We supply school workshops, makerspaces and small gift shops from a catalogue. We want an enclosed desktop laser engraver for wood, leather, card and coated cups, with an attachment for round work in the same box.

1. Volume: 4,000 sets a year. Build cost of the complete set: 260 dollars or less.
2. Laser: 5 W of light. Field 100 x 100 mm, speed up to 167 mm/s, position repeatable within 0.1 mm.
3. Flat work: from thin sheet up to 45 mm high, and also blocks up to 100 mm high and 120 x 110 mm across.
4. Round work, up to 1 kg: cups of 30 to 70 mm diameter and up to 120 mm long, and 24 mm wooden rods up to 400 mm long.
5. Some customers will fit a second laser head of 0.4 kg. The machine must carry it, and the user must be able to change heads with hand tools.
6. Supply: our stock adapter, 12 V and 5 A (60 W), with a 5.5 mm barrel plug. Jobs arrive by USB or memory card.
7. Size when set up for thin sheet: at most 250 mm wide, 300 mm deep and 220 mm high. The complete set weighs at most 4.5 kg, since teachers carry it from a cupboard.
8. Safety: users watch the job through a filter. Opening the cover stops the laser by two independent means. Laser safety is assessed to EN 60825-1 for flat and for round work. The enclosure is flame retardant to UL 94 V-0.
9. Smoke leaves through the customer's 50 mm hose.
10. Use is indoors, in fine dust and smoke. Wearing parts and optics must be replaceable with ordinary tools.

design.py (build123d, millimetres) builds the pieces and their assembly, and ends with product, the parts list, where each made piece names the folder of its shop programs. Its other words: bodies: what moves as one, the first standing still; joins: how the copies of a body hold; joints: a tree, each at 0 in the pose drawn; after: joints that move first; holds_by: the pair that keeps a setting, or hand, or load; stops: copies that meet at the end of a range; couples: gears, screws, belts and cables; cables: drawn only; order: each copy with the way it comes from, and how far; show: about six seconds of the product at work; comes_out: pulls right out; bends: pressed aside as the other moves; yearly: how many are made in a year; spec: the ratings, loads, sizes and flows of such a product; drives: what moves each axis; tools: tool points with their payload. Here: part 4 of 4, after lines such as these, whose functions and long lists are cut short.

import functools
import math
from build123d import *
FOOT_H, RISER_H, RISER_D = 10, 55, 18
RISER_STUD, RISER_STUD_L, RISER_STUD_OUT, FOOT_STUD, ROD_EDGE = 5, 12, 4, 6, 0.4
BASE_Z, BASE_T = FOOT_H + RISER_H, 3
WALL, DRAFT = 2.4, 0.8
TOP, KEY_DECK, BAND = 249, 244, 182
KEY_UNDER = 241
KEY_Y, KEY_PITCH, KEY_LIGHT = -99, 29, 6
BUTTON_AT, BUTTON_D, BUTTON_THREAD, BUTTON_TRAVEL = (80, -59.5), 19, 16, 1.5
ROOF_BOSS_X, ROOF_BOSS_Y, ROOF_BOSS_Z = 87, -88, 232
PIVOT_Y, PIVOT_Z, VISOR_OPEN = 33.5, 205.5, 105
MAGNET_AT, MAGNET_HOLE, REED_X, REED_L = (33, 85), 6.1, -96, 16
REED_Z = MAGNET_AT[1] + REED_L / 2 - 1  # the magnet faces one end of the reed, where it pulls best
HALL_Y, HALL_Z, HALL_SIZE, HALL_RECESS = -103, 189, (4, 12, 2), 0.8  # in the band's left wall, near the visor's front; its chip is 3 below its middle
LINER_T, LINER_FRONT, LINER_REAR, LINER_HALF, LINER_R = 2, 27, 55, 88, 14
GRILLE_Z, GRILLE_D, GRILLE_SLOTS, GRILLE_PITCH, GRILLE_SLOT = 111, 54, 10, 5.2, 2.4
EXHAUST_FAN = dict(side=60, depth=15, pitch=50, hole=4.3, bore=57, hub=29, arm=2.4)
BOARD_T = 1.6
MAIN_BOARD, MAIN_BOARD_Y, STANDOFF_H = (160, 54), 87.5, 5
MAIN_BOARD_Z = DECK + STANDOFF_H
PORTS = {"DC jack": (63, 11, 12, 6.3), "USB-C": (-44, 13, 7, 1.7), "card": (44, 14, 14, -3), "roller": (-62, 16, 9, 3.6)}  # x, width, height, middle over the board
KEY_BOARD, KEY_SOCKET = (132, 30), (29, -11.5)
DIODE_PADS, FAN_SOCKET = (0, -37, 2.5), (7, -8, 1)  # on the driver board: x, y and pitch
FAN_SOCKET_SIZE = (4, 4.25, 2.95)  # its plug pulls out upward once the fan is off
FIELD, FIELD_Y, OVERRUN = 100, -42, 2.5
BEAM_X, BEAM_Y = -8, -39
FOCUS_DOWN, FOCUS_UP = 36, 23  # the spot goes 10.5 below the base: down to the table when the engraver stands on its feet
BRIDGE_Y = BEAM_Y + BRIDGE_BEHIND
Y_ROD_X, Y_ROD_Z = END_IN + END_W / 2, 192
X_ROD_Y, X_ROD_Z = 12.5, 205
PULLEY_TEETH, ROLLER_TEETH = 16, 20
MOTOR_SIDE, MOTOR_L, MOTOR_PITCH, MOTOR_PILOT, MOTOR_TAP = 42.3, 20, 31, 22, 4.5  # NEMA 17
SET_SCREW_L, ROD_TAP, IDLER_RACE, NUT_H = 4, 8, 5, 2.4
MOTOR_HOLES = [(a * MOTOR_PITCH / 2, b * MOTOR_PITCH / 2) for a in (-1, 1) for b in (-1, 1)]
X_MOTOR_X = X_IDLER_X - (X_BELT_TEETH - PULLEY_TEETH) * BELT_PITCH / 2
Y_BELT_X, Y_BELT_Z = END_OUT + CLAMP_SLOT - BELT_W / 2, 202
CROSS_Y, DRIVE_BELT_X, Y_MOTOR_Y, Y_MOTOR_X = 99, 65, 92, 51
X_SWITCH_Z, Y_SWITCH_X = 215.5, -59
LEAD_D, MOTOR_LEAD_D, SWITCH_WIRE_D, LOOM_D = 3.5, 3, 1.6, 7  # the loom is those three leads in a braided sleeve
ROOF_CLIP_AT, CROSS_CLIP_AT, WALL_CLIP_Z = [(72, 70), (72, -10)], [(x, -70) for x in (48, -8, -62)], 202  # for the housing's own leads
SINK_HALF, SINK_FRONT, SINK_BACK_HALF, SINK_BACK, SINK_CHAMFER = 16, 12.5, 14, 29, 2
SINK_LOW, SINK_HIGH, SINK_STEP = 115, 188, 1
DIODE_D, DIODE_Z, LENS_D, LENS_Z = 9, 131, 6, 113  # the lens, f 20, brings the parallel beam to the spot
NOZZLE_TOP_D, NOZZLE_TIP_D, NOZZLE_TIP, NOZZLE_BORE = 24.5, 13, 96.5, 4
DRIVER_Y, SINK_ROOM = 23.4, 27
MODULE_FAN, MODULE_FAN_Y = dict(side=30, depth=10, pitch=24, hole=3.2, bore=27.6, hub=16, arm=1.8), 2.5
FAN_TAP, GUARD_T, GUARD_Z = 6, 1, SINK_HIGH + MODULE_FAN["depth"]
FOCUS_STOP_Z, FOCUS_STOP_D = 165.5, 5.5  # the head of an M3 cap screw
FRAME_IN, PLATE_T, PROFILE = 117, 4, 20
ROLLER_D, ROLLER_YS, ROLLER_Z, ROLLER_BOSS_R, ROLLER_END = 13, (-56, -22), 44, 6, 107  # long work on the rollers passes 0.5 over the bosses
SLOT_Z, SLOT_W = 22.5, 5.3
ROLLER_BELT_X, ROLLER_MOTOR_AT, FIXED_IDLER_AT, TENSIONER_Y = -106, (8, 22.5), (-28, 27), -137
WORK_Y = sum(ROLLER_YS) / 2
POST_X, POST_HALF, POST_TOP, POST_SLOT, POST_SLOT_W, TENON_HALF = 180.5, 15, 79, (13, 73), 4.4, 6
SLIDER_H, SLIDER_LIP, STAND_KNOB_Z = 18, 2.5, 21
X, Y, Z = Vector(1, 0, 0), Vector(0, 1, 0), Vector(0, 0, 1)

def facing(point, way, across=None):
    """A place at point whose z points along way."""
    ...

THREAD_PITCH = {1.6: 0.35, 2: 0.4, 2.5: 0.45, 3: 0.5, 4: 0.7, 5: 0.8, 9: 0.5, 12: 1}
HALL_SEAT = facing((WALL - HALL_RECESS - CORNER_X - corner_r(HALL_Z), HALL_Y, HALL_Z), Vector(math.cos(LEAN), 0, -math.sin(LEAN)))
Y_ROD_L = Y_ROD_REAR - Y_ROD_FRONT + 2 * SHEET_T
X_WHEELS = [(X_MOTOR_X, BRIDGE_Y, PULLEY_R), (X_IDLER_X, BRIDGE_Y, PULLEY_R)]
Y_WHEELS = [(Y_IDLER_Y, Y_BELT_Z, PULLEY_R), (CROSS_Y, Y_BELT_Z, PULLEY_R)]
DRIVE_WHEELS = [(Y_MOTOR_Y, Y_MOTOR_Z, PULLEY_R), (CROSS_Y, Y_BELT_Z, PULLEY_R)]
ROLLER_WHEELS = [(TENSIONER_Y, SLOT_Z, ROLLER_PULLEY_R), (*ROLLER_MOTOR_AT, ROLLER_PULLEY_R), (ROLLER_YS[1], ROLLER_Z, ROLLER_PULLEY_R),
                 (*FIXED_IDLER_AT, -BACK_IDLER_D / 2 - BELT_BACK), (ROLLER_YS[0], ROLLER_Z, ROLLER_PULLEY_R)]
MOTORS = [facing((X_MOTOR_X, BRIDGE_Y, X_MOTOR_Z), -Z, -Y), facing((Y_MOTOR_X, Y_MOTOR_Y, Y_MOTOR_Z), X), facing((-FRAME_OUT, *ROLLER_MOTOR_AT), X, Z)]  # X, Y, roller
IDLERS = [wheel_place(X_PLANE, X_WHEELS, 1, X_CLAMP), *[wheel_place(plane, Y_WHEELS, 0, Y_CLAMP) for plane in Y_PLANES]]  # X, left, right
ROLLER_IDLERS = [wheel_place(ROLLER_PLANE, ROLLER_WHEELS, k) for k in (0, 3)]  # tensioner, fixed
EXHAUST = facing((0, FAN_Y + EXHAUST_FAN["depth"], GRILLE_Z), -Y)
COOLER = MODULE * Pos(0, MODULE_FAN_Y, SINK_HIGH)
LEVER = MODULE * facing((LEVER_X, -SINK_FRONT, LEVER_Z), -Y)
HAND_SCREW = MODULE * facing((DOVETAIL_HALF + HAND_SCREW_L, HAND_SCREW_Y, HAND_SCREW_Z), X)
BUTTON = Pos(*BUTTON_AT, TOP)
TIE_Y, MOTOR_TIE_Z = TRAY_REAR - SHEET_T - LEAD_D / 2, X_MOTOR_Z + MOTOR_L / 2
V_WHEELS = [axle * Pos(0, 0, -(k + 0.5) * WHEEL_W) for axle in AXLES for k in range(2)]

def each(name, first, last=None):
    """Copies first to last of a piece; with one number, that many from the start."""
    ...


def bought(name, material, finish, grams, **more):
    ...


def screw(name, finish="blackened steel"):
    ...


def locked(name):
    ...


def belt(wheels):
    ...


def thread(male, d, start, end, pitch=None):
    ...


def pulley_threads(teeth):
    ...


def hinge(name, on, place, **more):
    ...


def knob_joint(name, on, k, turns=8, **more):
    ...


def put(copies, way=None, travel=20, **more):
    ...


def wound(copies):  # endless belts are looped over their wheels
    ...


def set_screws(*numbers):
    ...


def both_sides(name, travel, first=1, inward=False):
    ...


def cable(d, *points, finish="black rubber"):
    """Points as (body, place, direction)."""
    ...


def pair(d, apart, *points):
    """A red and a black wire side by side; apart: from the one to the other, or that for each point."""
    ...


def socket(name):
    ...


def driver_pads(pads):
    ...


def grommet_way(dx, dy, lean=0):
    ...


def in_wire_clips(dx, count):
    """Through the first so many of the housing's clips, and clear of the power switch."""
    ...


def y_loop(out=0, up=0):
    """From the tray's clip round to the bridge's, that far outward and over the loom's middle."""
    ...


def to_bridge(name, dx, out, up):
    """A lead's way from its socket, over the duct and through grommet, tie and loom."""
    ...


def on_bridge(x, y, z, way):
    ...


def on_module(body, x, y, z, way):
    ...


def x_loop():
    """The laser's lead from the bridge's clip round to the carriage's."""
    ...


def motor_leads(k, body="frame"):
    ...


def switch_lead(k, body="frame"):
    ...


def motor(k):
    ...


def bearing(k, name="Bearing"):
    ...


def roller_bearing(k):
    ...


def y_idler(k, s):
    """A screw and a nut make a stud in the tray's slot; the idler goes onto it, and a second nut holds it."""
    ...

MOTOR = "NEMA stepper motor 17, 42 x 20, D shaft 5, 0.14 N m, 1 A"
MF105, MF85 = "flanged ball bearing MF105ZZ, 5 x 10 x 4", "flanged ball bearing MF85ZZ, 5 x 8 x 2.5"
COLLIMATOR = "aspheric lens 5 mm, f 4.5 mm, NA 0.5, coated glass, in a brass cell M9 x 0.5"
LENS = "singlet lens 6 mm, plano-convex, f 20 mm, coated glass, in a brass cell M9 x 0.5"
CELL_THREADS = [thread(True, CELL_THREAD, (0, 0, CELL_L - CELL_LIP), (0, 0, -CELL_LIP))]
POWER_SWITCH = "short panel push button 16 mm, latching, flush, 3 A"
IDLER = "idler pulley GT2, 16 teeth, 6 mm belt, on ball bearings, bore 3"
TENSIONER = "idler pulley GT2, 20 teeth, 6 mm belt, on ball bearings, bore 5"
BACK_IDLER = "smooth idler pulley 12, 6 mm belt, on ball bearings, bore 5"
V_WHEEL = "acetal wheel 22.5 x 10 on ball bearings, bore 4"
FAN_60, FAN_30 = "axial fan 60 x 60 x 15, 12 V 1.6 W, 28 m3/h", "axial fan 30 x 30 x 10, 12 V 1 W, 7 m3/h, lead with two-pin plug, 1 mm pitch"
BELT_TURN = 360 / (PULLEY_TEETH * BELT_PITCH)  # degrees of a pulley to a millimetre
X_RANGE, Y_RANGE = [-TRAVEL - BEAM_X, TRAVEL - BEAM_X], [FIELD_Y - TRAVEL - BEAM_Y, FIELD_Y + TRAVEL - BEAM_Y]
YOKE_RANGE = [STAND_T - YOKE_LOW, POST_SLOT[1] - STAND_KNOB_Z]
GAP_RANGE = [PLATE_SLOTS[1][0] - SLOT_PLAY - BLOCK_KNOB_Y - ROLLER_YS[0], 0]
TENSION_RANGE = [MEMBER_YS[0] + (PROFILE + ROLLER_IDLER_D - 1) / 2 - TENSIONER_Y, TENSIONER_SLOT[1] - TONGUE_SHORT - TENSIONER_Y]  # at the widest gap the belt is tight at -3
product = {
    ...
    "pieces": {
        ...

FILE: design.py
        "Motor caps": bought(MOTOR, "die-cast aluminium", "aluminium", 34.4, threads=[thread(False, 3, (x, y, 0), (x, y, -MOTOR_TAP)) for x, y in MOTOR_HOLES]),
        "Motor stator": bought(MOTOR, "laminated steel", "black paint", 91.7),
        "Motor shaft": bought(MOTOR, "stainless steel 303", "ground steel", 4.1),
        "Pulley": bought("toothed pulley GT2, 16 teeth, 6 mm belt, bore 5, two M3 threads", "aluminium 6061", "aluminium", 3.3, threads=pulley_threads(PULLEY_TEETH)),
        "Roller pulley": bought("toothed pulley GT2, 20 teeth, 6 mm belt, bore 5, two M3 threads", "aluminium 6061", "aluminium", 6, threads=pulley_threads(ROLLER_TEETH)),
        "Idler": bought(IDLER, "aluminium 6061", "aluminium", 2),
        "Idler race": bought(IDLER, "bearing steel", "steel", 0.9),
        "Tensioner": bought(TENSIONER, "aluminium 6061", "aluminium", 3.5),
        "Tensioner race": bought(TENSIONER, "bearing steel", "steel", 1),
        "Back idler": bought(BACK_IDLER, "aluminium 6061", "aluminium", 3.5),
        "Back idler race": bought(BACK_IDLER, "bearing steel", "steel", 1),
        "X belt": belt(X_WHEELS),
        "Y belt": belt(Y_WHEELS),
        "Drive belt": belt(DRIVE_WHEELS),
        "Roller belt": belt(ROLLER_WHEELS),
        "Bearing outer ring": bought(MF105, "bearing steel", "steel", 1),
        "Bearing inner ring": bought(MF105, "bearing steel", "steel", 0.4),
        "Roller bearing outer ring": bought(MF85, "bearing steel", "steel", 0.3),
        "Roller bearing inner ring": bought(MF85, "bearing steel", "steel", 0.15),
        "Shaft spacer": bought("spacer ring 5 x 6 x 4", "brass", "brass", 0.3),
        "Long shaft spacer": bought("spacer ring 5 x 6 x 8", "brass", "brass", 0.5),
        "Spacer": bought("aluminium round spacer M3 x 6, plain, outside 6", "aluminium", "aluminium", 0.33),
        "Loom spacer": bought("aluminium round spacer M3 x 10, plain, outside 6", "aluminium", "aluminium", 0.55),
        "Wheel spacer": bought("aluminium round spacer M4 x 5, plain, outside 8", "aluminium", "aluminium", 0.45),
        "Support wheel": bought(V_WHEEL, "acetal (POM)", "black plastic", 7),
        "Support wheel race": bought(V_WHEEL, "bearing steel", "steel", 2.5),
        "X rod": bought("hardened ground shaft 6 h6 x 170", "hardened shaft steel", "chrome", 37.7),
        "Y rod": bought("hardened ground shaft 6 h6 x 149, both ends tapped M3", "hardened shaft steel", "chrome", 32.2,
                        threads=[thread(False, 3, (0, 0, z), (0, 0, z + way * ROD_TAP)) for z, way in ((0, 1), (Y_ROD_L, -1))]),
        "Y rod washer": bought("large washer ISO7093 M3, 9 x 0.8, zinc steel", "mild steel", "zinc steel", 0.35),
        "Block key": bought("parallel key DIN6885 A 5 x 5 x 25, steel C45", "steel C45", "bright steel", 4.7),
        "Ball bush": bought("linear ball bush 6 x 12 x 19, standard, 206 N", "bearing steel", "ground steel", 8),
        "Long ball bush": bought("linear ball bush 6 x 12 x 35, long, 323 N", "bearing steel", "ground steel", 16),
        "Home switch": bought("slotted optical switch with lead 13.4 x 16 x 6, slot 5, 3 to 5 V, open collector", "pbt", "black plastic", 1.3),
        "Power switch": bought(POWER_SWITCH, "aluminium", "white paint", 5, threads=[thread(True, BUTTON_THREAD, (0, 0, 0), (0, 0, -9), 1)]),
        "Power button": bought(POWER_SWITCH, "aluminium", "white paint", 1),
        "Power switch nut": bought("panel nut M16 x 1", "nickel brass", "nickel", 2, threads=[thread(False, BUTTON_THREAD, (0, 0, 0), (0, 0, 3), 1)]),
        "Visor reed switch": bought("reed switch in a flat case 16 x 5 x 4, normally open, 0.5 A", "ABS", "black plastic", 0.6),
        "Visor Hall switch": bought("Hall switch with lead in a flat case 12 x 4 x 2, unipolar, 4.5 to 24 V, open collector", "ABS", "black plastic", 0.15),
        "Exhaust fan frame": bought(FAN_60, "pbt, glass-filled", "black plastic", 24.4),
        "Exhaust fan rotor": bought(FAN_60, "pbt, glass-filled", "dark grey plastic", 16.8),
        "Module fan frame": bought(FAN_30, "pbt, glass-filled", "black plastic", 5.2),
        "Module fan rotor": bought(FAN_30, "pbt, glass-filled", "dark grey plastic", 3.6),
        "Fan socket": bought("two-pin socket, 1 mm pitch, 1 A, side entry, surface mount", "PA66", "white plastic", 0.1),
        "Laser diode": bought("laser diode 455 nm, 5 W of light, 9 mm can, 4.3 V 3 A", "copper", "gold", 1.2),
        "Collimator": bought(COLLIMATOR, "glass", "clear glass", 0.11),
        "Collimator cell": bought(COLLIMATOR, "brass", "brass", 2.2, threads=CELL_THREADS),
        "Lens": bought(LENS, "glass", "clear glass", 0.12),
        "Lens cell": bought(LENS, "brass", "brass", 1.8, threads=CELL_THREADS),
        "Window": bought("coated glass window 6 x 1", "glass", "clear glass", 0.07),
        "Lever screw": bought("shoulder screw 3 x 2.2, M2, with thread lock", "stainless steel 303", "stainless steel", 0.4, threads=[thread(True, 2, (0, 0, -0.6), (0, 0, -3))]),
        "Pivot wave washer": bought("wave spring washer for bearing 6001, 27.6 x 23 x 0.3, 40 N", "spring steel", "bright steel", 0.43, flexible=True),
        "Standoff": bought("male-female hexagon standoff M3 x 5 + 3, 5.5 across flats, brass", "brass", "brass", 1,
                           threads=[thread(True, 3, (0, 0, 0), (0, 0, -BASE_T)), thread(False, 3, (0, 0, STANDOFF_H), (0, 0, 0.8))]),
        "Grommet": bought("rubber grommet for a 20 mm hole, 20 x 15, 1.5 mm panel", "rubber", "black rubber", 1.9, flexible=True),
        "Duct seal": bought("self-adhesive foam ring 46 x 56 x 5", "foam", "dark grey foam", 0.3),
        "Cable tie": bought("cable tie 2.5 x 100, nylon, 80 N", "PA66", "black plastic", 0.2, flexible=True),
        "Motor tie": bought("cable tie 2.5 x 200, nylon, 80 N", "PA66", "black plastic", 0.5, flexible=True),
        "Lead clip": bought("nylon P-clip for a 3.5 mm cable, M3", "PA66", "black plastic", 0.2),
        "Loom clip": bought("nylon P-clip for a 7 mm cable, M3", "PA66", "black plastic", 0.3),
        "Roof clip": bought("self-adhesive cable clip 12 x 12, nylon", "PA66", "white plastic", 0.3),
        "Foot": bought("rubber foot with stud 18 x 10, M5 x 6", "rubber", "black rubber", 5, threads=[thread(True, RISER_STUD, (0, 0, FOOT_H), (0, 0, FOOT_H + FOOT_STUD))]),
        "Glass": bought("beer glass 46 x 104", "glass", "clear glass", 75, prop=True),
        "Pad": {"bought": "FOOT 20x1.5"},
        "Visor magnet": {"bought": "MAGNET 6x3"},
        "Lever magnet": {"bought": "MAGNET 4x1.5"},
        "Pivot insert": {"bought": "INSERT M5x6"},
        **{name: {"bought": "INSERT M3x4"} for name in ("Flange insert", "Hatch insert")},
        "Lever wave washer": {"bought": "DIN137 M3"},
        "Lever pin": {"bought": "ISO2338 2x5"},
        "Home pin": screw("ISO2338 3x10"),
        "Shaft clip": {"bought": "DIN6799 3.2"},
        "Clinch nut": {"bought": "CLINCH M3"},
        "Idler nut": {"bought": "ISO4032 M3"},
        "Focus stop screw": screw("ISO4762 M3x6"),
        "Hatch screw": screw("ISO7380 M3x6", "zinc steel"),
        **{name: locked("ISO4026 M3x4") for name in ("Pulley set screw", "Rod set screw")},
        **{name: screw("ISO7380 M3x5") for name in ("Liner screw", "Board screw")},
        **{name: locked("ISO7380 M3x5") for name in ("Y motor screw", "Bracket screw", "Roller idler screw", "Short clip screw")},
        "X motor screw": locked("ISO7380 M3x6"),
        "Flange screw": bought("button head screw M3 x 7", "steel", "blackened steel", 0.6, threads=[thread(True, 3, (0, 0, 0), (0, 0, -7))]),
        **{name: screw("ISO7380 M3x8") for name in ("Pillar screw", "Rear screw", "Yoke screw", "Idler plate screw")},
        **{name: locked("ISO7380 M3x8") for name in ("Roller motor screw", "Y rod screw", "Holder screw", "Y switch screw")},
        "Riser stud": locked("ISO4026 M5x12"),  # locked in its riser only; it goes into the base by hand
        **{name: locked("ISO7380 M3x10") for name in ("Clamp screw", "X switch screw")},
        "Loom screw": locked("ISO7380 M3x14"),
        **{name: locked("ISO7380 M3x16") for name in ("Idler screw", "Clip screw")},
        "Stud screw": locked("ISO7380 M4x8"),
        "Module fan screw": screw("ISO7045 M2.5x16"),
        "Post screw": screw("ISO10642 M2x10"),
        "Base screw": screw("ISO10642 M3x10", "zinc steel"),
        "Member screw": screw("ISO10642 M5x14"),
        "Roof screw": screw("TAPPING 2.9x9.5", "zinc steel"),
        "Exhaust fan screw": screw("TAPPING 3.5x25", "zinc steel"),
    },
    "bodies": {
        "frame": ["Base-1"],  # engraver, roller and tail support each stand loose on the table, and the glass turns with the rollers
        "visor": ["Visor-1", *each("Visor magnet", 2)],
        "power button": ["Power button-1"],
        "exhaust fan": ["Exhaust fan rotor-1"],
        "Y rotor": ["Motor shaft-2", "Pulley-2", *each("Pulley set screw", 3, 4)],
        "cross shaft": ["Cross shaft-1", *each("Pulley", 3, 5), *each("Pulley set screw", 5, 10), *each("Bearing inner ring", 2), *each("Shaft clip", 2)],
        "left idler": ["Idler-2"],
        "right idler": ["Idler-3"],
        "bridge": ["Left end-1", "Right end-1", *each("Ball bush", 4), *each("X rod", 2), *each("Rod set screw", 4), *motor(1)[:2], *each("X motor screw", 4), "Idler race-1", "Idler screw-1",
                   "X belt-1", "Home switch-1", *each("X switch screw", 2), "Motor tie-1", *each("Belt clamp", 2, 3), *each("Clamp screw", 3, 6), "Idler plate-1", *each("Idler plate screw", 2),
                   "Idler nut-1", "Idler nut-4", "Lead clip-2", "Short clip screw-1", "Loom clip-2", "Loom spacer-1", "Loom screw-1"],
        "X rotor": ["Motor shaft-1", "Pulley-1", *each("Pulley set screw", 2)],
        "X idler": ["Idler-1"],
        "carriage": ["Carriage-1", *each("Long ball bush", 2), "Holder-1", *each("Holder screw", 4), "Home pin-1", "Belt clamp-1", *each("Clamp screw", 2), "Spacer-1", "Lead clip-1", "Clip screw-1"],
        "hand screw": ["Hand screw-1"],
        "laser": ["Heat sink-1", "Focus stop screw-1", "Diode barrel-1", "Laser diode-1", "Collimator-1", "Lens-1", "Window-1", "Nozzle-1", "Driver board-1", "Fan socket-1", "Module fan frame-1", "Fan guard-1",
                  "Collimator cell-1", "Lens cell-1", *each("Module fan screw", 4), "Lever wave washer-1", "Lever screw-1", "Lever pin-1", "Lever magnet-1"],
        "module fan": ["Module fan rotor-1"],
        "focus lever": ["Focus lever-1"],
        "roller rotor": ["Motor shaft-3", "Roller pulley-1", *each("Pulley set screw", 11, 12)],
        "front roller": ["Front roller-1", "Roller sleeve-1", "Roller pulley-2", *each("Pulley set screw", 13, 14), *each("Roller bearing inner ring", 2), "Shaft spacer-1"],
        "rear roller": ["Rear roller-1", "Roller sleeve-2", "Roller pulley-3", *each("Pulley set screw", 15, 16), *each("Roller bearing inner ring", 3, 4), "Long shaft spacer-1"],
        "roller blocks": ["Left block-1", "Right block-1", *each("Block key", 2), *each("Roller bearing outer ring", 2)],
        "left knob": ["Knob-1"],
        "right knob": ["Knob-2"],
        "tensioner stud": ["Tensioner stud-1", "Tensioner race-1", "Roller idler screw-1"],
        "tensioner knob": ["Knob-3"],
        "tensioner": ["Tensioner-1"],
        "back idler": ["Back idler-1"],
        "yoke": ["Slider-1", "Yoke-1", *each("Yoke screw", 2), *each("Wheel axle", 2), *each("Wheel spacer", 2), *each("Support wheel race", 4)],
        "support knob": ["Knob-4"],
        **{f"support wheel {k}": [f"Support wheel-{k}"] for k in (1, 2, 3, 4)},
    },
    "joins": [
        ["Key strip-1", "Housing-1", "glue"], ["Key board-1", "Housing-1", "glue"], ["Visor reed switch-1", "Liner-1", "glue"], ["Visor Hall switch-1", "Housing-1", "glue"],
        *[[magnet, "Visor-1", "glue"] for magnet in each("Visor magnet", 2)], *[[pad, "Base-1", "glue"] for pad in each("Pad", 4)],
        *[[copy, "Housing-1", "press"] for copy in each("Pivot insert", 2) + each("Flange insert", 3) + each("Hatch insert", 4)],  # knurled inserts, set with heat
        *[[f"Pivot cap-{k}", f"Pivot insert-{k}", "glue"] for k in (1, 2)],  # a dry thread lock that polycarbonate bears, and a hand undoes
        ["Duct seal-1", "Duct-1", "glue"], *[[clip, "Housing-1", "glue"] for clip in each("Roof clip", 6)],
        ["Cable tie-1", "Tray-1", "tie"], ["Motor tie-1", "Motor stator-1", "tie"],
        *[[copy, "Tray-1", "press"] for copy in each("Clinch nut", 2)],
        *[[copy, "Motor bracket-1", "press"] for copy in each("Clinch nut", 3, 4)],
        # The ball bushes are bonded with a slow anaerobic retaining compound. It cures with the rods in them, which sets them in line.
        *[[copy, "Left end-1", "glue"] for copy in each("Ball bush", 2)],
        *[[copy, "Right end-1", "glue"] for copy in each("Ball bush", 3, 4)],
        *[[copy, "Carriage-1", "glue"] for copy in each("Long ball bush", 2)],
        ["Diode barrel-1", "Heat sink-1", "press"], ["Laser diode-1", "Diode barrel-1", "press"], ["Window-1", "Nozzle-1", "glue"],
        *[[cell, "Diode barrel-1", "glue"] for cell in ("Collimator cell-1", "Lens cell-1")],  # a drop of thread lock, once the spot is set
        ["Collimator-1", "Collimator cell-1", "glue"], ["Lens-1", "Lens cell-1", "glue"],
        ["Fan socket-1", "Driver board-1", "glue"],  # soldered
        ["Lever pin-1", "Heat sink-1", "glue"], ["Lever magnet-1", "Heat sink-1", "glue"], ["Home pin-1", "Holder-1", "glue"],
        ["Block key-1", "Left block-1", "glue"], ["Block key-2", "Right block-1", "glue"], ["Roller sleeve-1", "Front roller-1", "glue"], ["Roller sleeve-2", "Rear roller-1", "glue"],
        *[[copy, "Tray-1", "press"] for copy in each("Bearing outer ring", 2)],  # light fits: the flanges keep them in
        *[[f"Roller bearing outer ring-{k}", seat, "press"] for k, seat in enumerate(("Left block-1", "Right block-1", "Left plate-1", "Right plate-1"), 1)],
        *[[copy, "Cross shaft-1", "press"] for copy in each("Bearing inner ring", 2)],  # a push fit
        *[[f"Roller bearing inner ring-{2 * k + n}", shaft, "press"] for k, shaft in enumerate(("Front roller-1", "Rear roller-1")) for n in (1, 2)],
        *[[copy, "Cross shaft-1", "snap"] for copy in each("Shaft clip", 2)],
    ],
    "joints": [
        {"name": "Y", "type": "slide", "on": "frame", "moves": "bridge", "at": [0, BRIDGE_Y, Y_ROD_Z], "axis": [0, 1, 0], "range": Y_RANGE},
        {"name": "X", "type": "slide", "on": "bridge", "moves": "carriage", "at": [BEAM_X, BRIDGE_Y, X_ROD_Z], "axis": [1, 0, 0], "range": X_RANGE},
        {"name": "focus", "type": "slide", "on": "carriage", "moves": "laser", "at": [BEAM_X, BEAM_Y + SINK_BACK, FOCUS_STOP_Z], "axis": [0, 0, 1], "range": [-FOCUS_DOWN, FOCUS_UP],
         "after": {"hand screw": 360, "Y": Y_RANGE[1] - OVERRUN}, "holds_by": ["Hand screw-1", "Heat sink-1"]},  # Y only takes the nozzle clear of the glass
        {**hinge("hand screw", "carriage", HAND_SCREW), "type": "screw", "pitch": THREAD_PITCH[3], "range": [0, 12 * 360], "comes_out": True},
        hinge("focus lever", "laser", LEVER, range=[0, 180], holds_by=["Lever wave washer-1", "Focus lever-1"]),
        hinge("visor", "frame", facing((0, PIVOT_Y, PIVOT_Z), -X), range=[0, VISOR_OPEN], holds_by=["Visor-1", "Housing-1"]),
        {"name": "power button", "type": "slide", "on": "frame", "moves": "power button", "at": list(BUTTON.position), "axis": [0, 0, -1], "range": [0, BUTTON_TRAVEL]},
        hinge("exhaust fan", "frame", EXHAUST),
        hinge("module fan", "laser", COOLER),
        hinge("X rotor", "bridge", Pos(MOTORS[0].position)),
        hinge("X idler", "bridge", IDLERS[0]),
        hinge("Y rotor", "frame", MOTORS[1]),
        hinge("cross shaft", "frame", facing((0, CROSS_Y, Y_BELT_Z), X)),
        hinge("left idler", "frame", IDLERS[1]),
        hinge("right idler", "frame", IDLERS[2]),
        hinge("roller rotor", "frame", MOTORS[2]),
        {"name": "roller gap", "type": "slide", "on": "frame", "moves": "roller blocks", "at": [0, ROLLER_YS[0], SLOT_Z], "axis": [0, 1, 0], "range": GAP_RANGE,
         "after": {"left knob": 180, "right knob": 180}, "holds_by": ["Knob-1", "Left plate-1"]},
        {"name": "belt tension", "type": "slide", "on": "frame", "moves": "tensioner stud", "at": [-FRAME_IN, TENSIONER_Y, SLOT_Z], "axis": [0, 1, 0], "range": TENSION_RANGE,
         "after": {"tensioner knob": 180}, "holds_by": ["Knob-3", "Left plate-1"]},
        knob_joint("left knob", "roller blocks", 0), knob_joint("tensioner knob", "tensioner stud", 2, 13),
        knob_joint("right knob", "roller blocks", 1, after={"support knob": 180, "tail support": 5}),  # only because the tail support stands in its way
        hinge("front roller", "roller blocks", facing((0, ROLLER_YS[0], ROLLER_Z), X)),
        hinge("rear roller", "frame", facing((0, ROLLER_YS[1], ROLLER_Z), X)),
        hinge("tensioner", "tensioner stud", ROLLER_IDLERS[0]),
        hinge("back idler", "frame", ROLLER_IDLERS[1]),

        {"name": "tail support", "type": "slide", "on": "frame", "moves": "yoke", "at": [POST_X, WORK_Y, STAND_KNOB_Z], "axis": [0, 0, 1], "range": YOKE_RANGE,
         "after": {"support knob": 180}, "holds_by": ["Knob-4", "Support post-1"]},
        knob_joint("support knob", "yoke", 3),
        *[hinge(f"support wheel {k}", "yoke", at) for k, at in enumerate(V_WHEELS, 1)],
    ],
    "stops": [
        {"joint": "Y", "at": Y_RANGE[0], "between": ["Right end-1", "Tray-1"]}, {"joint": "Y", "at": Y_RANGE[1], "between": ["Right end-1", "Tray-1"]},
        {"joint": "X", "at": X_RANGE[0], "between": ["Carriage-1", "Left end-1"]}, {"joint": "X", "at": X_RANGE[1], "between": ["Carriage-1", "Right end-1"]},
        {"joint": "focus", "at": -FOCUS_DOWN, "between": ["Focus stop screw-1", "Holder-1"]}, {"joint": "focus", "at": FOCUS_UP, "between": ["Focus stop screw-1", "Holder-1"]},
        {"joint": "focus lever", "at": 0, "between": ["Focus lever-1", "Lever pin-1"]}, {"joint": "focus lever", "at": 180, "between": ["Focus lever-1", "Lever pin-1"]},
        {"joint": "visor", "at": 0, "between": ["Visor-1", "Base-1"]}, {"joint": "visor", "at": VISOR_OPEN, "between": ["Visor-1", "Housing-1"]},
        {"joint": "roller gap", "at": GAP_RANGE[0], "between": ["Knob-1", "Left plate-1"]}, {"joint": "roller gap", "at": GAP_RANGE[1], "between": ["Block key-1", "Left plate-1"]},
        {"joint": "belt tension", "at": TENSION_RANGE[0], "between": ["Tensioner-1", "Cross member-1"]}, {"joint": "belt tension", "at": TENSION_RANGE[1], "between": ["Tensioner stud-1", "Left plate-1"]},
        {"joint": "tail support", "at": YOKE_RANGE[0], "between": ["Slider-1", "Support base-1"]}, {"joint": "tail support", "at": YOKE_RANGE[1], "between": ["Knob-4", "Support post-1"]},
    ],
    "couples": [
        {"follows": "X rotor", "drive": "X", "ratio": BELT_TURN, "between": ["Pulley-1", "Belt clamp-1"], "belt": "X belt-1"},
        {"follows": "X idler", "drive": "X rotor", "between": ["Idler-1", "Pulley-1"], "belt": "X belt-1"},
        {"follows": "cross shaft", "drive": "Y", "ratio": BELT_TURN, "between": ["Pulley-5", "Belt clamp-3"], "belt": "Y belt-2"},
        {"follows": "cross shaft", "drive": "Y", "ratio": BELT_TURN, "between": ["Pulley-4", "Belt clamp-2"], "belt": "Y belt-1"},
        {"follows": "Y rotor", "drive": "cross shaft", "between": ["Pulley-2", "Pulley-3"], "belt": "Drive belt-1"},
        {"follows": "left idler", "drive": "cross shaft", "between": ["Idler-2", "Pulley-4"], "belt": "Y belt-1"},
        {"follows": "right idler", "drive": "cross shaft", "between": ["Idler-3", "Pulley-5"], "belt": "Y belt-2"},
        {"follows": "roller rotor", "drive": "rear roller", "between": ["Roller pulley-1", "Roller pulley-3"], "belt": "Roller belt-1"},
        {"follows": "front roller", "drive": "rear roller", "between": ["Roller pulley-2", "Roller pulley-3"], "belt": "Roller belt-1"},
        {"follows": "tensioner", "drive": "rear roller", "between": ["Tensioner-1", "Roller pulley-3"], "belt": "Roller belt-1"},
        {"follows": "back idler", "drive": "rear roller", "between": ["Back idler-1", "Roller pulley-3"], "belt": "Roller belt-1", "crossed": True},
    ],
    "bends": [["Roller belt-1", copy] for copy in ("Roller pulley-2", "Front roller-1", "Tensioner-1", "Tensioner race-1", "Tensioner stud-1")],  # the belt goes along with the wheels that are set
    "drives": [
        {"joint": "X", "by": ["Motor stator-1", "Motor shaft-1"], "rated": 13, "peak": 26, "speed": 167},
        {"joint": "Y", "by": ["Motor stator-2", "Motor shaft-2"], "rated": 13, "peak": 26, "speed": 167},
        {"joint": "rear roller", "by": ["Motor stator-3", "Motor shaft-3"], "rated": 0.07, "peak": 0.14, "speed": 1500},
    ],
    "tools": [{"on": "Nozzle-1", "at": [BEAM_X, BEAM_Y, NOZZLE_TIP], "payload_kg": 0.4}],
    # Rails. 12 V, 5 A: outside adapter, DC jack, fuse, power transistors Q1 and Q2 (worked by the power button, cables 1 and 2).
    #   3.3 V, 2 A: step-down converter from 12 V, for the controller, card, tilt sensor, buzzer, home switches and key board (cable 3).
    #   Laser 12 V, 1.4 A: from 12 V through transistor Q3, which the visor's Hall switch (cable 4) must hold on.
    #   The visor's reed switch (cables 5 and 6) is a second channel: open, it shorts the laser's power signal. The controller reads both and stops when they differ.
    # X motor 1 A: stepper driver U5, cable 7; its home switch: input J10, cable 8. Y motor 1 A: driver U6, cable 9; its home switch: input J11, cable 10.
    # Roller motor 1 A: driver U7, which has an enable of its own and is off but in a rotary job; rear port, cable 11. Exhaust fan 0.13 A: low-side transistor Q4, cables 12 and 13.
    # Laser module: both 12 V rails and the power signal, J8 (JST PH, 2 A; the motors have JST XH) and cable 14, to the driver board, which feeds the diode 3 A (cables 15 and 16) and, through a plug, the module's fan (17 and 18).
    # Number 19 is the braided sleeve round cables 7, 8 and 14. The stop key ends the job; the power button cuts all drives. No brakes and no encoders.
    "cables": [
        *pair(1.1, [Y * 2, Y * 1.2, Y * 1.2, Z * 1.2, Z * 1.2, Z * 1.2, X * 6], socket("button"), ("frame", (78, 100, 125), (0, 0.5, 1)), *in_wire_clips(2.2, 3)[:1],
              ("frame", (ROOF_CLIP_AT[0][0] + 2.2, 92, TOP - WALL - 2.8), -Y), *in_wire_clips(2.2, 3)[1:], ("frame", (BUTTON_AT[0], BUTTON_AT[1] + 1.4, TOP - 18), -Y)),
        cable(3, socket("keys"), ("frame", (67, 96, 120), (0.1, 0.7, 1)), *in_wire_clips(-1.8, 4), ("frame", (36, CROSS_CLIP_AT[0][1] - 1, KEY_UNDER - 1.5), (-1, -0.7, -0.4)),
              ("frame", (KEY_SOCKET[0], KEY_Y - KEY_SOCKET[1], KEY_UNDER - BOARD_T - 1.5), -Y)),
        cable(SWITCH_WIRE_D, socket("Hall"), ("frame", (74, 105, 125), (0, 0.3, 1)), *in_wire_clips(0.6, 6), ("frame", (-74, ROOF_BOSS_Y, 236), -Y),
              ("frame", (-86, HALL_Y, 228), (-1, 0, -0.8)), ("frame", (HALL_SEAT * Pos(0, HALL_SIZE[1] / 2, HALL_SIZE[2] - 0.4)).position, -Z)),
        *pair(1, [Y * 2, X * -1.2, X * -1.2, X * -2], socket("reed"), ("frame", (-86, 71, 105), (-1, -0.2, 0.5)), ("frame", (-97, 48, 116), -Y),
              ("frame", (REED_X, LINER_FRONT + LINER_T + 2, REED_Z + REED_L / 2), -Z)),
        cable(MOTOR_LEAD_D, *to_bridge("X motor", -0.5, 0, 1.75), on_bridge(-18, 16, 241, -X), motor_leads(0, "bridge")),
        cable(SWITCH_WIRE_D, *to_bridge("X switch", -3, 2.35, 0.3), on_bridge(-18, 15, 238, -X), on_bridge(-40, -12, 240, (-0.7, -1, 0)), on_bridge(X_MOTOR_X, -23.5, 243, -X),
              on_bridge(X_MOTOR_X - 14, -(MOTOR_SIDE + SWITCH_WIRE_D) / 2, MOTOR_TIE_Z, -Z), on_bridge(X_MOTOR_X - 14, -23.5, X_SWITCH_Z + 5, -Z), switch_lead(0, "bridge")),
        cable(MOTOR_LEAD_D, socket("Y motor"), ("frame", (36, 85, 110), (0, 0.5, 1)), motor_leads(1)),
        cable(SWITCH_WIRE_D, socket("Y switch"), ("frame", (-58, 97, 130), (0.6, 0, 1)), ("frame", (-14, 97, 162), (1, 0, 0.6)), grommet_way(-5.5, 1), ("frame", (2, 100, 192), (-1, 0.6, 0)),
              ("frame", (-20, 108, 187.5), -X), ("frame", (Y_SWITCH_X + 5, 108, 187), -X), switch_lead(1)),
        cable(4, ("frame", (PORTS["roller"][0], MAIN_BOARD_Y + MAIN_BOARD[1] / 2, MAIN_BOARD_Z + BOARD_T + PORTS["roller"][3]), Y), ("frame", (-72, 146, 60), (-0.4, 0, -1)),
              ("frame", (-110, 110, 6), (-0.6, -1, 0)), ("frame", (-137, 50, 20), (0, -1, 0.2)), (*motor_leads(2)[:2], -Y)),
        *pair(1, [X * -2.5, Y * -1.2, Y * -1.2], socket("fan"), ("frame", (45, 76, 104), (-0.6, 0.3, 1)), ("frame", (EXHAUST_FAN["side"] / 2, EXHAUST.position.Y - 2, GRILLE_Z), -X)),
        cable(LEAD_D, *to_bridge("laser", 3, 0, -1.5), on_bridge(-4, 20, 236, (0, 1, -0.1)), on_bridge(-16, 33, 233, (-1, 0, -0.15)), on_bridge(-28, 22, 230, (0, -1, -0.15)), on_bridge(-16, 10, 227, X), *x_loop(),
              on_module("carriage", -18, 14, 227, -Y), on_module("carriage", -3, -2, 226, (1, 0, -0.1)), on_module("laser", 11, 11, 219, (-0.1, 0.85, -0.55)), on_module("laser", 0, DRIVER_Y - 2, GUARD_Z - 2, -Z)),
        *pair(1.4, [X * DIODE_PADS[2], *[X * 1.8] * 4, X * 2.54], driver_pads(DIODE_PADS), on_module("laser", 0, 13.2, SINK_HIGH + DIODE_PADS[1], -Y),  # long enough to be plugged before the board goes in
              on_module("laser", 0, 8.7, SINK_HIGH + DIODE_PADS[1] + 4.5, Z), on_module("laser", 0, 8.7, 168, Z), on_module("laser", 0, -0.3, 168, -Z), on_module("laser", 0, 0, DIODE_Z + 8.5, -Z)),
        *pair(0.9, [X * -FAN_SOCKET[2], X * -1.2], on_module("laser", FAN_SOCKET[0], DRIVER_Y - FAN_SOCKET_SIZE[2] / 2, SINK_HIGH + FAN_SOCKET[1] + FAN_SOCKET_SIZE[1] / 2, Z),
              on_module("laser", FAN_SOCKET[0], MODULE_FAN_Y + MODULE_FAN["side"] / 2, SINK_HIGH + 1, (0, -0.5, 1))),
        cable(LOOM_D, *y_loop(), finish="black fabric"),
    ],
    "order": [
        {"group": "carriage", "steps": [
            put("Carriage-1"), put(each("Long ball bush", 2), X, 40), put("Holder-1", -Y), put(each("Holder screw", 4), Y, 45), put("Home pin-1", -X, 10)]},
        {"group": "X motor", "steps": [put(motor(1)), put("Pulley-1", -Z, 25), *set_screws(1, 2)]},
        {"group": "right end", "steps": [put("Right end-1"), put("Ball bush-3", -Y, 22), put("Ball bush-4", Y, 22)]},
        {"group": "idler plate", "steps": [
            put("Idler plate-1"), put("Idler screw-1", Z), put("Idler nut-1", -Z, 16), put(["Idler-1", "Idler race-1"], -Z, 16), put("Idler nut-4", -Z, 10)]},
        {"group": "bridge", "steps": [  # the right end stays loose on the X rods until the Y rods have set its distance
            put("Left end-1"), put("Ball bush-1", -Y, 22), put("Ball bush-2", Y, 22), wound("X belt-1"), put("@X motor", Z, 30), put(each("X motor screw", 4), -Z),
            put("Home switch-1", -Y), put(each("X switch screw", 2), -Y), put(each("X rod", 2), X, 40), put("Rod set screw-1", -Y), put("Rod set screw-2", Y),
            put("@carriage", X, 120), put("@right end", X), put("Motor tie-1", in_place="tied"), put("Belt clamp-1", Z), put(each("Clamp screw", 2), Z), put("@idler plate", Z),
            wound(each("Y belt", 2)), *both_sides("Belt clamp", 10, 2), put(each("Clamp screw", 3, 4), -X), put(each("Clamp screw", 5, 6), X)]},
        {"group": "Y motor", "steps": [
            put("Motor bracket-1"), put(each("Clinch nut", 3, 4), -Z), put(motor(2), -X, 50), put(each("Y motor screw", 4), X, 30), put("Pulley-2", X), *set_screws(3, 4)]},
        {"group": "cross shaft", "steps": [put("Cross shaft-1"), put("Pulley-3", X, 45), *set_screws(5, 6), put("Pulley-5", X, 25), *set_screws(9, 10), put("Pulley-4", -X, 25)]},
        {"group": "barrel", "steps": [put("Diode barrel-1"), put("Laser diode-1", Z)]},
        {"group": "nozzle", "steps": [put("Nozzle-1"), put("Window-1", Z)]},
        {"group": "driver board", "steps": [put("Driver board-1"), put("Fan socket-1", -Y, 10)]},
        {"group": "laser", "steps": [  # the lenses go in last, and are set on the live beam
            put("Heat sink-1"), put("@barrel", -Z, 30), put("@driver board", Z, 60), put(["Module fan frame-1", "Module fan rotor-1"], Z), put("Fan guard-1", Z),
            put(each("Module fan screw", 4), Z), put(["Lever pin-1", "Lever magnet-1"], -Y, 10), put("Focus lever-1", -Y, 10), put("Lever wave washer-1", -Y, 10), put("Lever screw-1", -Y, 10),
            put(["Collimator cell-1", "Collimator-1"], -Z, 22), put(["Lens cell-1", "Lens-1"], -Z, 10), put("@nozzle", -Z)]},
        {"group": "gantry", "steps": [
            put("Tray-1"), put(each("Clinch nut", 2), -Y, 10), put("Grommet-1", Z, 10), put(each("Pillar", 4), -Z), put(each("Pillar screw", 4), Z, 35),
            put("Home switch-2", Z, 30), put(each("Y switch screw", 2), Z, 35), put("@Y motor", -Z), put(each("Bracket screw", 2), Z, 30),
            put("@bridge", path=[[0, 45, 0], [0, 0, 120]]), put(each("Y rod", 2), -Y, 155), put(each("Y rod washer", 2), -Y, 10), put(each("Y rod screw", 2), -Y, 10),
            put(each("Y rod washer", 3, 4), Y, 10), put(each("Y rod screw", 3, 4), Y, 10), put("Rod set screw-3", -Y), put("Rod set screw-4", Y), put(each("Idler plate screw", 2), Z),
            put("@cross shaft", Z), wound("Drive belt-1"), put(bearing(1), -X, 10), put(bearing(2), X, 10), put(each("Shaft clip", 2), Z, 10), *y_idler(2, -1), *y_idler(3, 1), *set_screws(7, 8),
            put("@laser", -Z, 135), put("Focus stop screw-1", Y, 20), put("Hand screw-1", X, 12),
            put("Spacer-1", Z), put(each("Lead clip", 2), Z), put(["Clip screw-1", "Short clip screw-1"], Z),
            put("Loom spacer-1", Z), put(each("Loom clip", 2), Z), put(["Loom screw-1", "Short clip screw-2"], Z), put("Cable tie-1", in_place="tied")]},
        {"group": "top", "steps": [
            put("Housing-1"), *both_sides("Pivot insert", 10), put(each("Flange insert", 3) + each("Hatch insert", 4), Y, 10), put("Key strip-1", Z), put("Key board-1", -Z, 180),
            put("Roof clip-1", path=[[0, -10, 0], [0, 0, -145]]), put(each("Roof clip", 2, 6), -Z, 180), put("Visor Hall switch-1", path=[[10, 0, 0], [0, 0, -20]]),
            put(["Power switch-1", "Power button-1"], Z, 25), put("Power switch nut-1", -Z, 180), put("@gantry", -Z, 190), put(each("Roof screw", 2), -Z, 170), put(each("Rear screw", 2), Y)]},
        {"group": "liner", "steps": [put("Liner-1"), put("Visor reed switch-1", Y, 40)]},
        {"group": "visor", "steps": [put("Visor-1"), put(each("Visor magnet", 2), -X, 10)]},
        {"group": "duct", "steps": [put("Duct-1"), put("Duct seal-1", Y, 10)]},
        {"group": "front roller", "steps": [
            put("Front roller-1"), put("Roller sleeve-1", X, 215), put("Roller pulley-2", -X, 25), *set_screws(13, 14), put("Shaft spacer-1", -X), put(roller_bearing(1), -X), put(roller_bearing(2), X),
            put("Left block-1", -X), put("Right block-1", X), *both_sides("Block key", 12)]},
        {"group": "rear roller", "steps": [put("Rear roller-1"), put("Roller sleeve-2", X, 220), put("Roller pulley-3", -X, 30), *set_screws(15, 16), put("Long shaft spacer-1", -X)]},
        {"group": "right plate", "steps": [put("Right plate-1"), put(roller_bearing(4), -X)]},
        {"group": "roller", "steps": [
            put("Left plate-1"), put(roller_bearing(3), X), put(motor(3), -X, 30), put(each("Roller motor screw", 4), X, 30), put("Roller pulley-1", X), *set_screws(11, 12),
            put(["Tensioner stud-1", "Idler stud-1"], X), put("Knob-3", -X), put("Stud screw-1", -X), put(["Tensioner-1", "Tensioner race-1"], X),
            put(each("Cross member", 2), X), put(each("Member screw", 2), -X), put("@front roller", X, 30), put("Knob-1", -X), put(["Back idler-1", "Back idler race-1"], X), put(each("Roller idler screw", 2), X),
            put("@rear roller", X, 30), wound("Roller belt-1"), put("@right plate", X), put(each("Member screw", 3, 4), X), put("Knob-2", X)]},
        {"group": "yoke", "steps": [
            put("Yoke-1"), put("Slider-1", X), put(each("Yoke screw", 2), -X), put(each("Wheel spacer", 2), -X),
            *[put([f"Support wheel-{k}", f"Support wheel race-{k}"], -X) for k in (2, 1, 4, 3)], put(each("Wheel axle", 2), -X, 35)]},
        {"group": "tail support", "steps": [put("Support base-1"), put("Support post-1", Z), put(each("Post screw", 2), -Z), put("@yoke", Z, 80), put("Knob-4", X)]},
        *[{"group": f"leg {k}", "steps": [put(f"Riser-{k}"), put(f"Riser stud-{k}", Z, 12), put(f"Foot-{k}", -Z, 12)]} for k in (1, 2, 3, 4)],
        {"group": "engraver", "steps": [  # the top's leads hang out of the hatches as it comes down, and are plugged through them
            put("Base-1"), put(each("Standoff", 6), Z), put("@liner", Z, 30), put(each("Liner screw", 2), Z, 120), put("Main board-1", path=[[0, 0, 2], [0, 70, 0]]), put(each("Board screw", 6), Z, 115),
            put(["Exhaust fan frame-1", "Exhaust fan rotor-1"], path=[[0, 3, 0], [0, 0, 110]]), put("@duct", Z, 110), put(each("Exhaust fan screw", 4), Y, 60),
            put("@top", Z, 130), put(each("Base screw", 4), -Z), put(each("Hatch cover", 2), Y), put(each("Hatch screw", 4), Y), put("Hose flange-1", Y), put(each("Flange screw", 3), Y, 25),
            put("@visor", -Y, 190), *both_sides("Pivot washer", 10), *both_sides("Pivot wave washer", 10), *both_sides("Pivot wave washer", 10, 3), *both_sides("Pivot cap", 15),
            put(each("Pad", 4), -Z), *[put(f"@leg {k}", -Z) for k in (1, 2, 3, 4)]]},
        put("@roller"), put("Glass-1", Z, 30), put("@engraver", Z, 100), put("@tail support", X, 30),
    ],
    "show": [
        {"move": {"visor": VISOR_OPEN}, "seconds": 1},
        {"move": {"visor": 0}, "seconds": 1},
        {"move": {"X": X_RANGE[0] + OVERRUN, "Y": Y_RANGE[1] - OVERRUN}, "seconds": 0.7},
        {"move": {"X": X_RANGE[1] - OVERRUN, "Y": Y_RANGE[0] + OVERRUN}, "seconds": 1},
        {"move": {"X": 0, "Y": 0}, "seconds": 0.6},
        {"light": True, "seconds": 0.2},
        *[{"move": {"X": x, "rear roller": 120 * k}, "seconds": 0.4, "steady": True} for k, x in enumerate((40, 0, 40, 0), 1)],
    ],
    "spec": {"grams": 3500, "volts": 12, "watts": 60, "mates": [["Motor caps-1", "NEMA 17"]]},
}
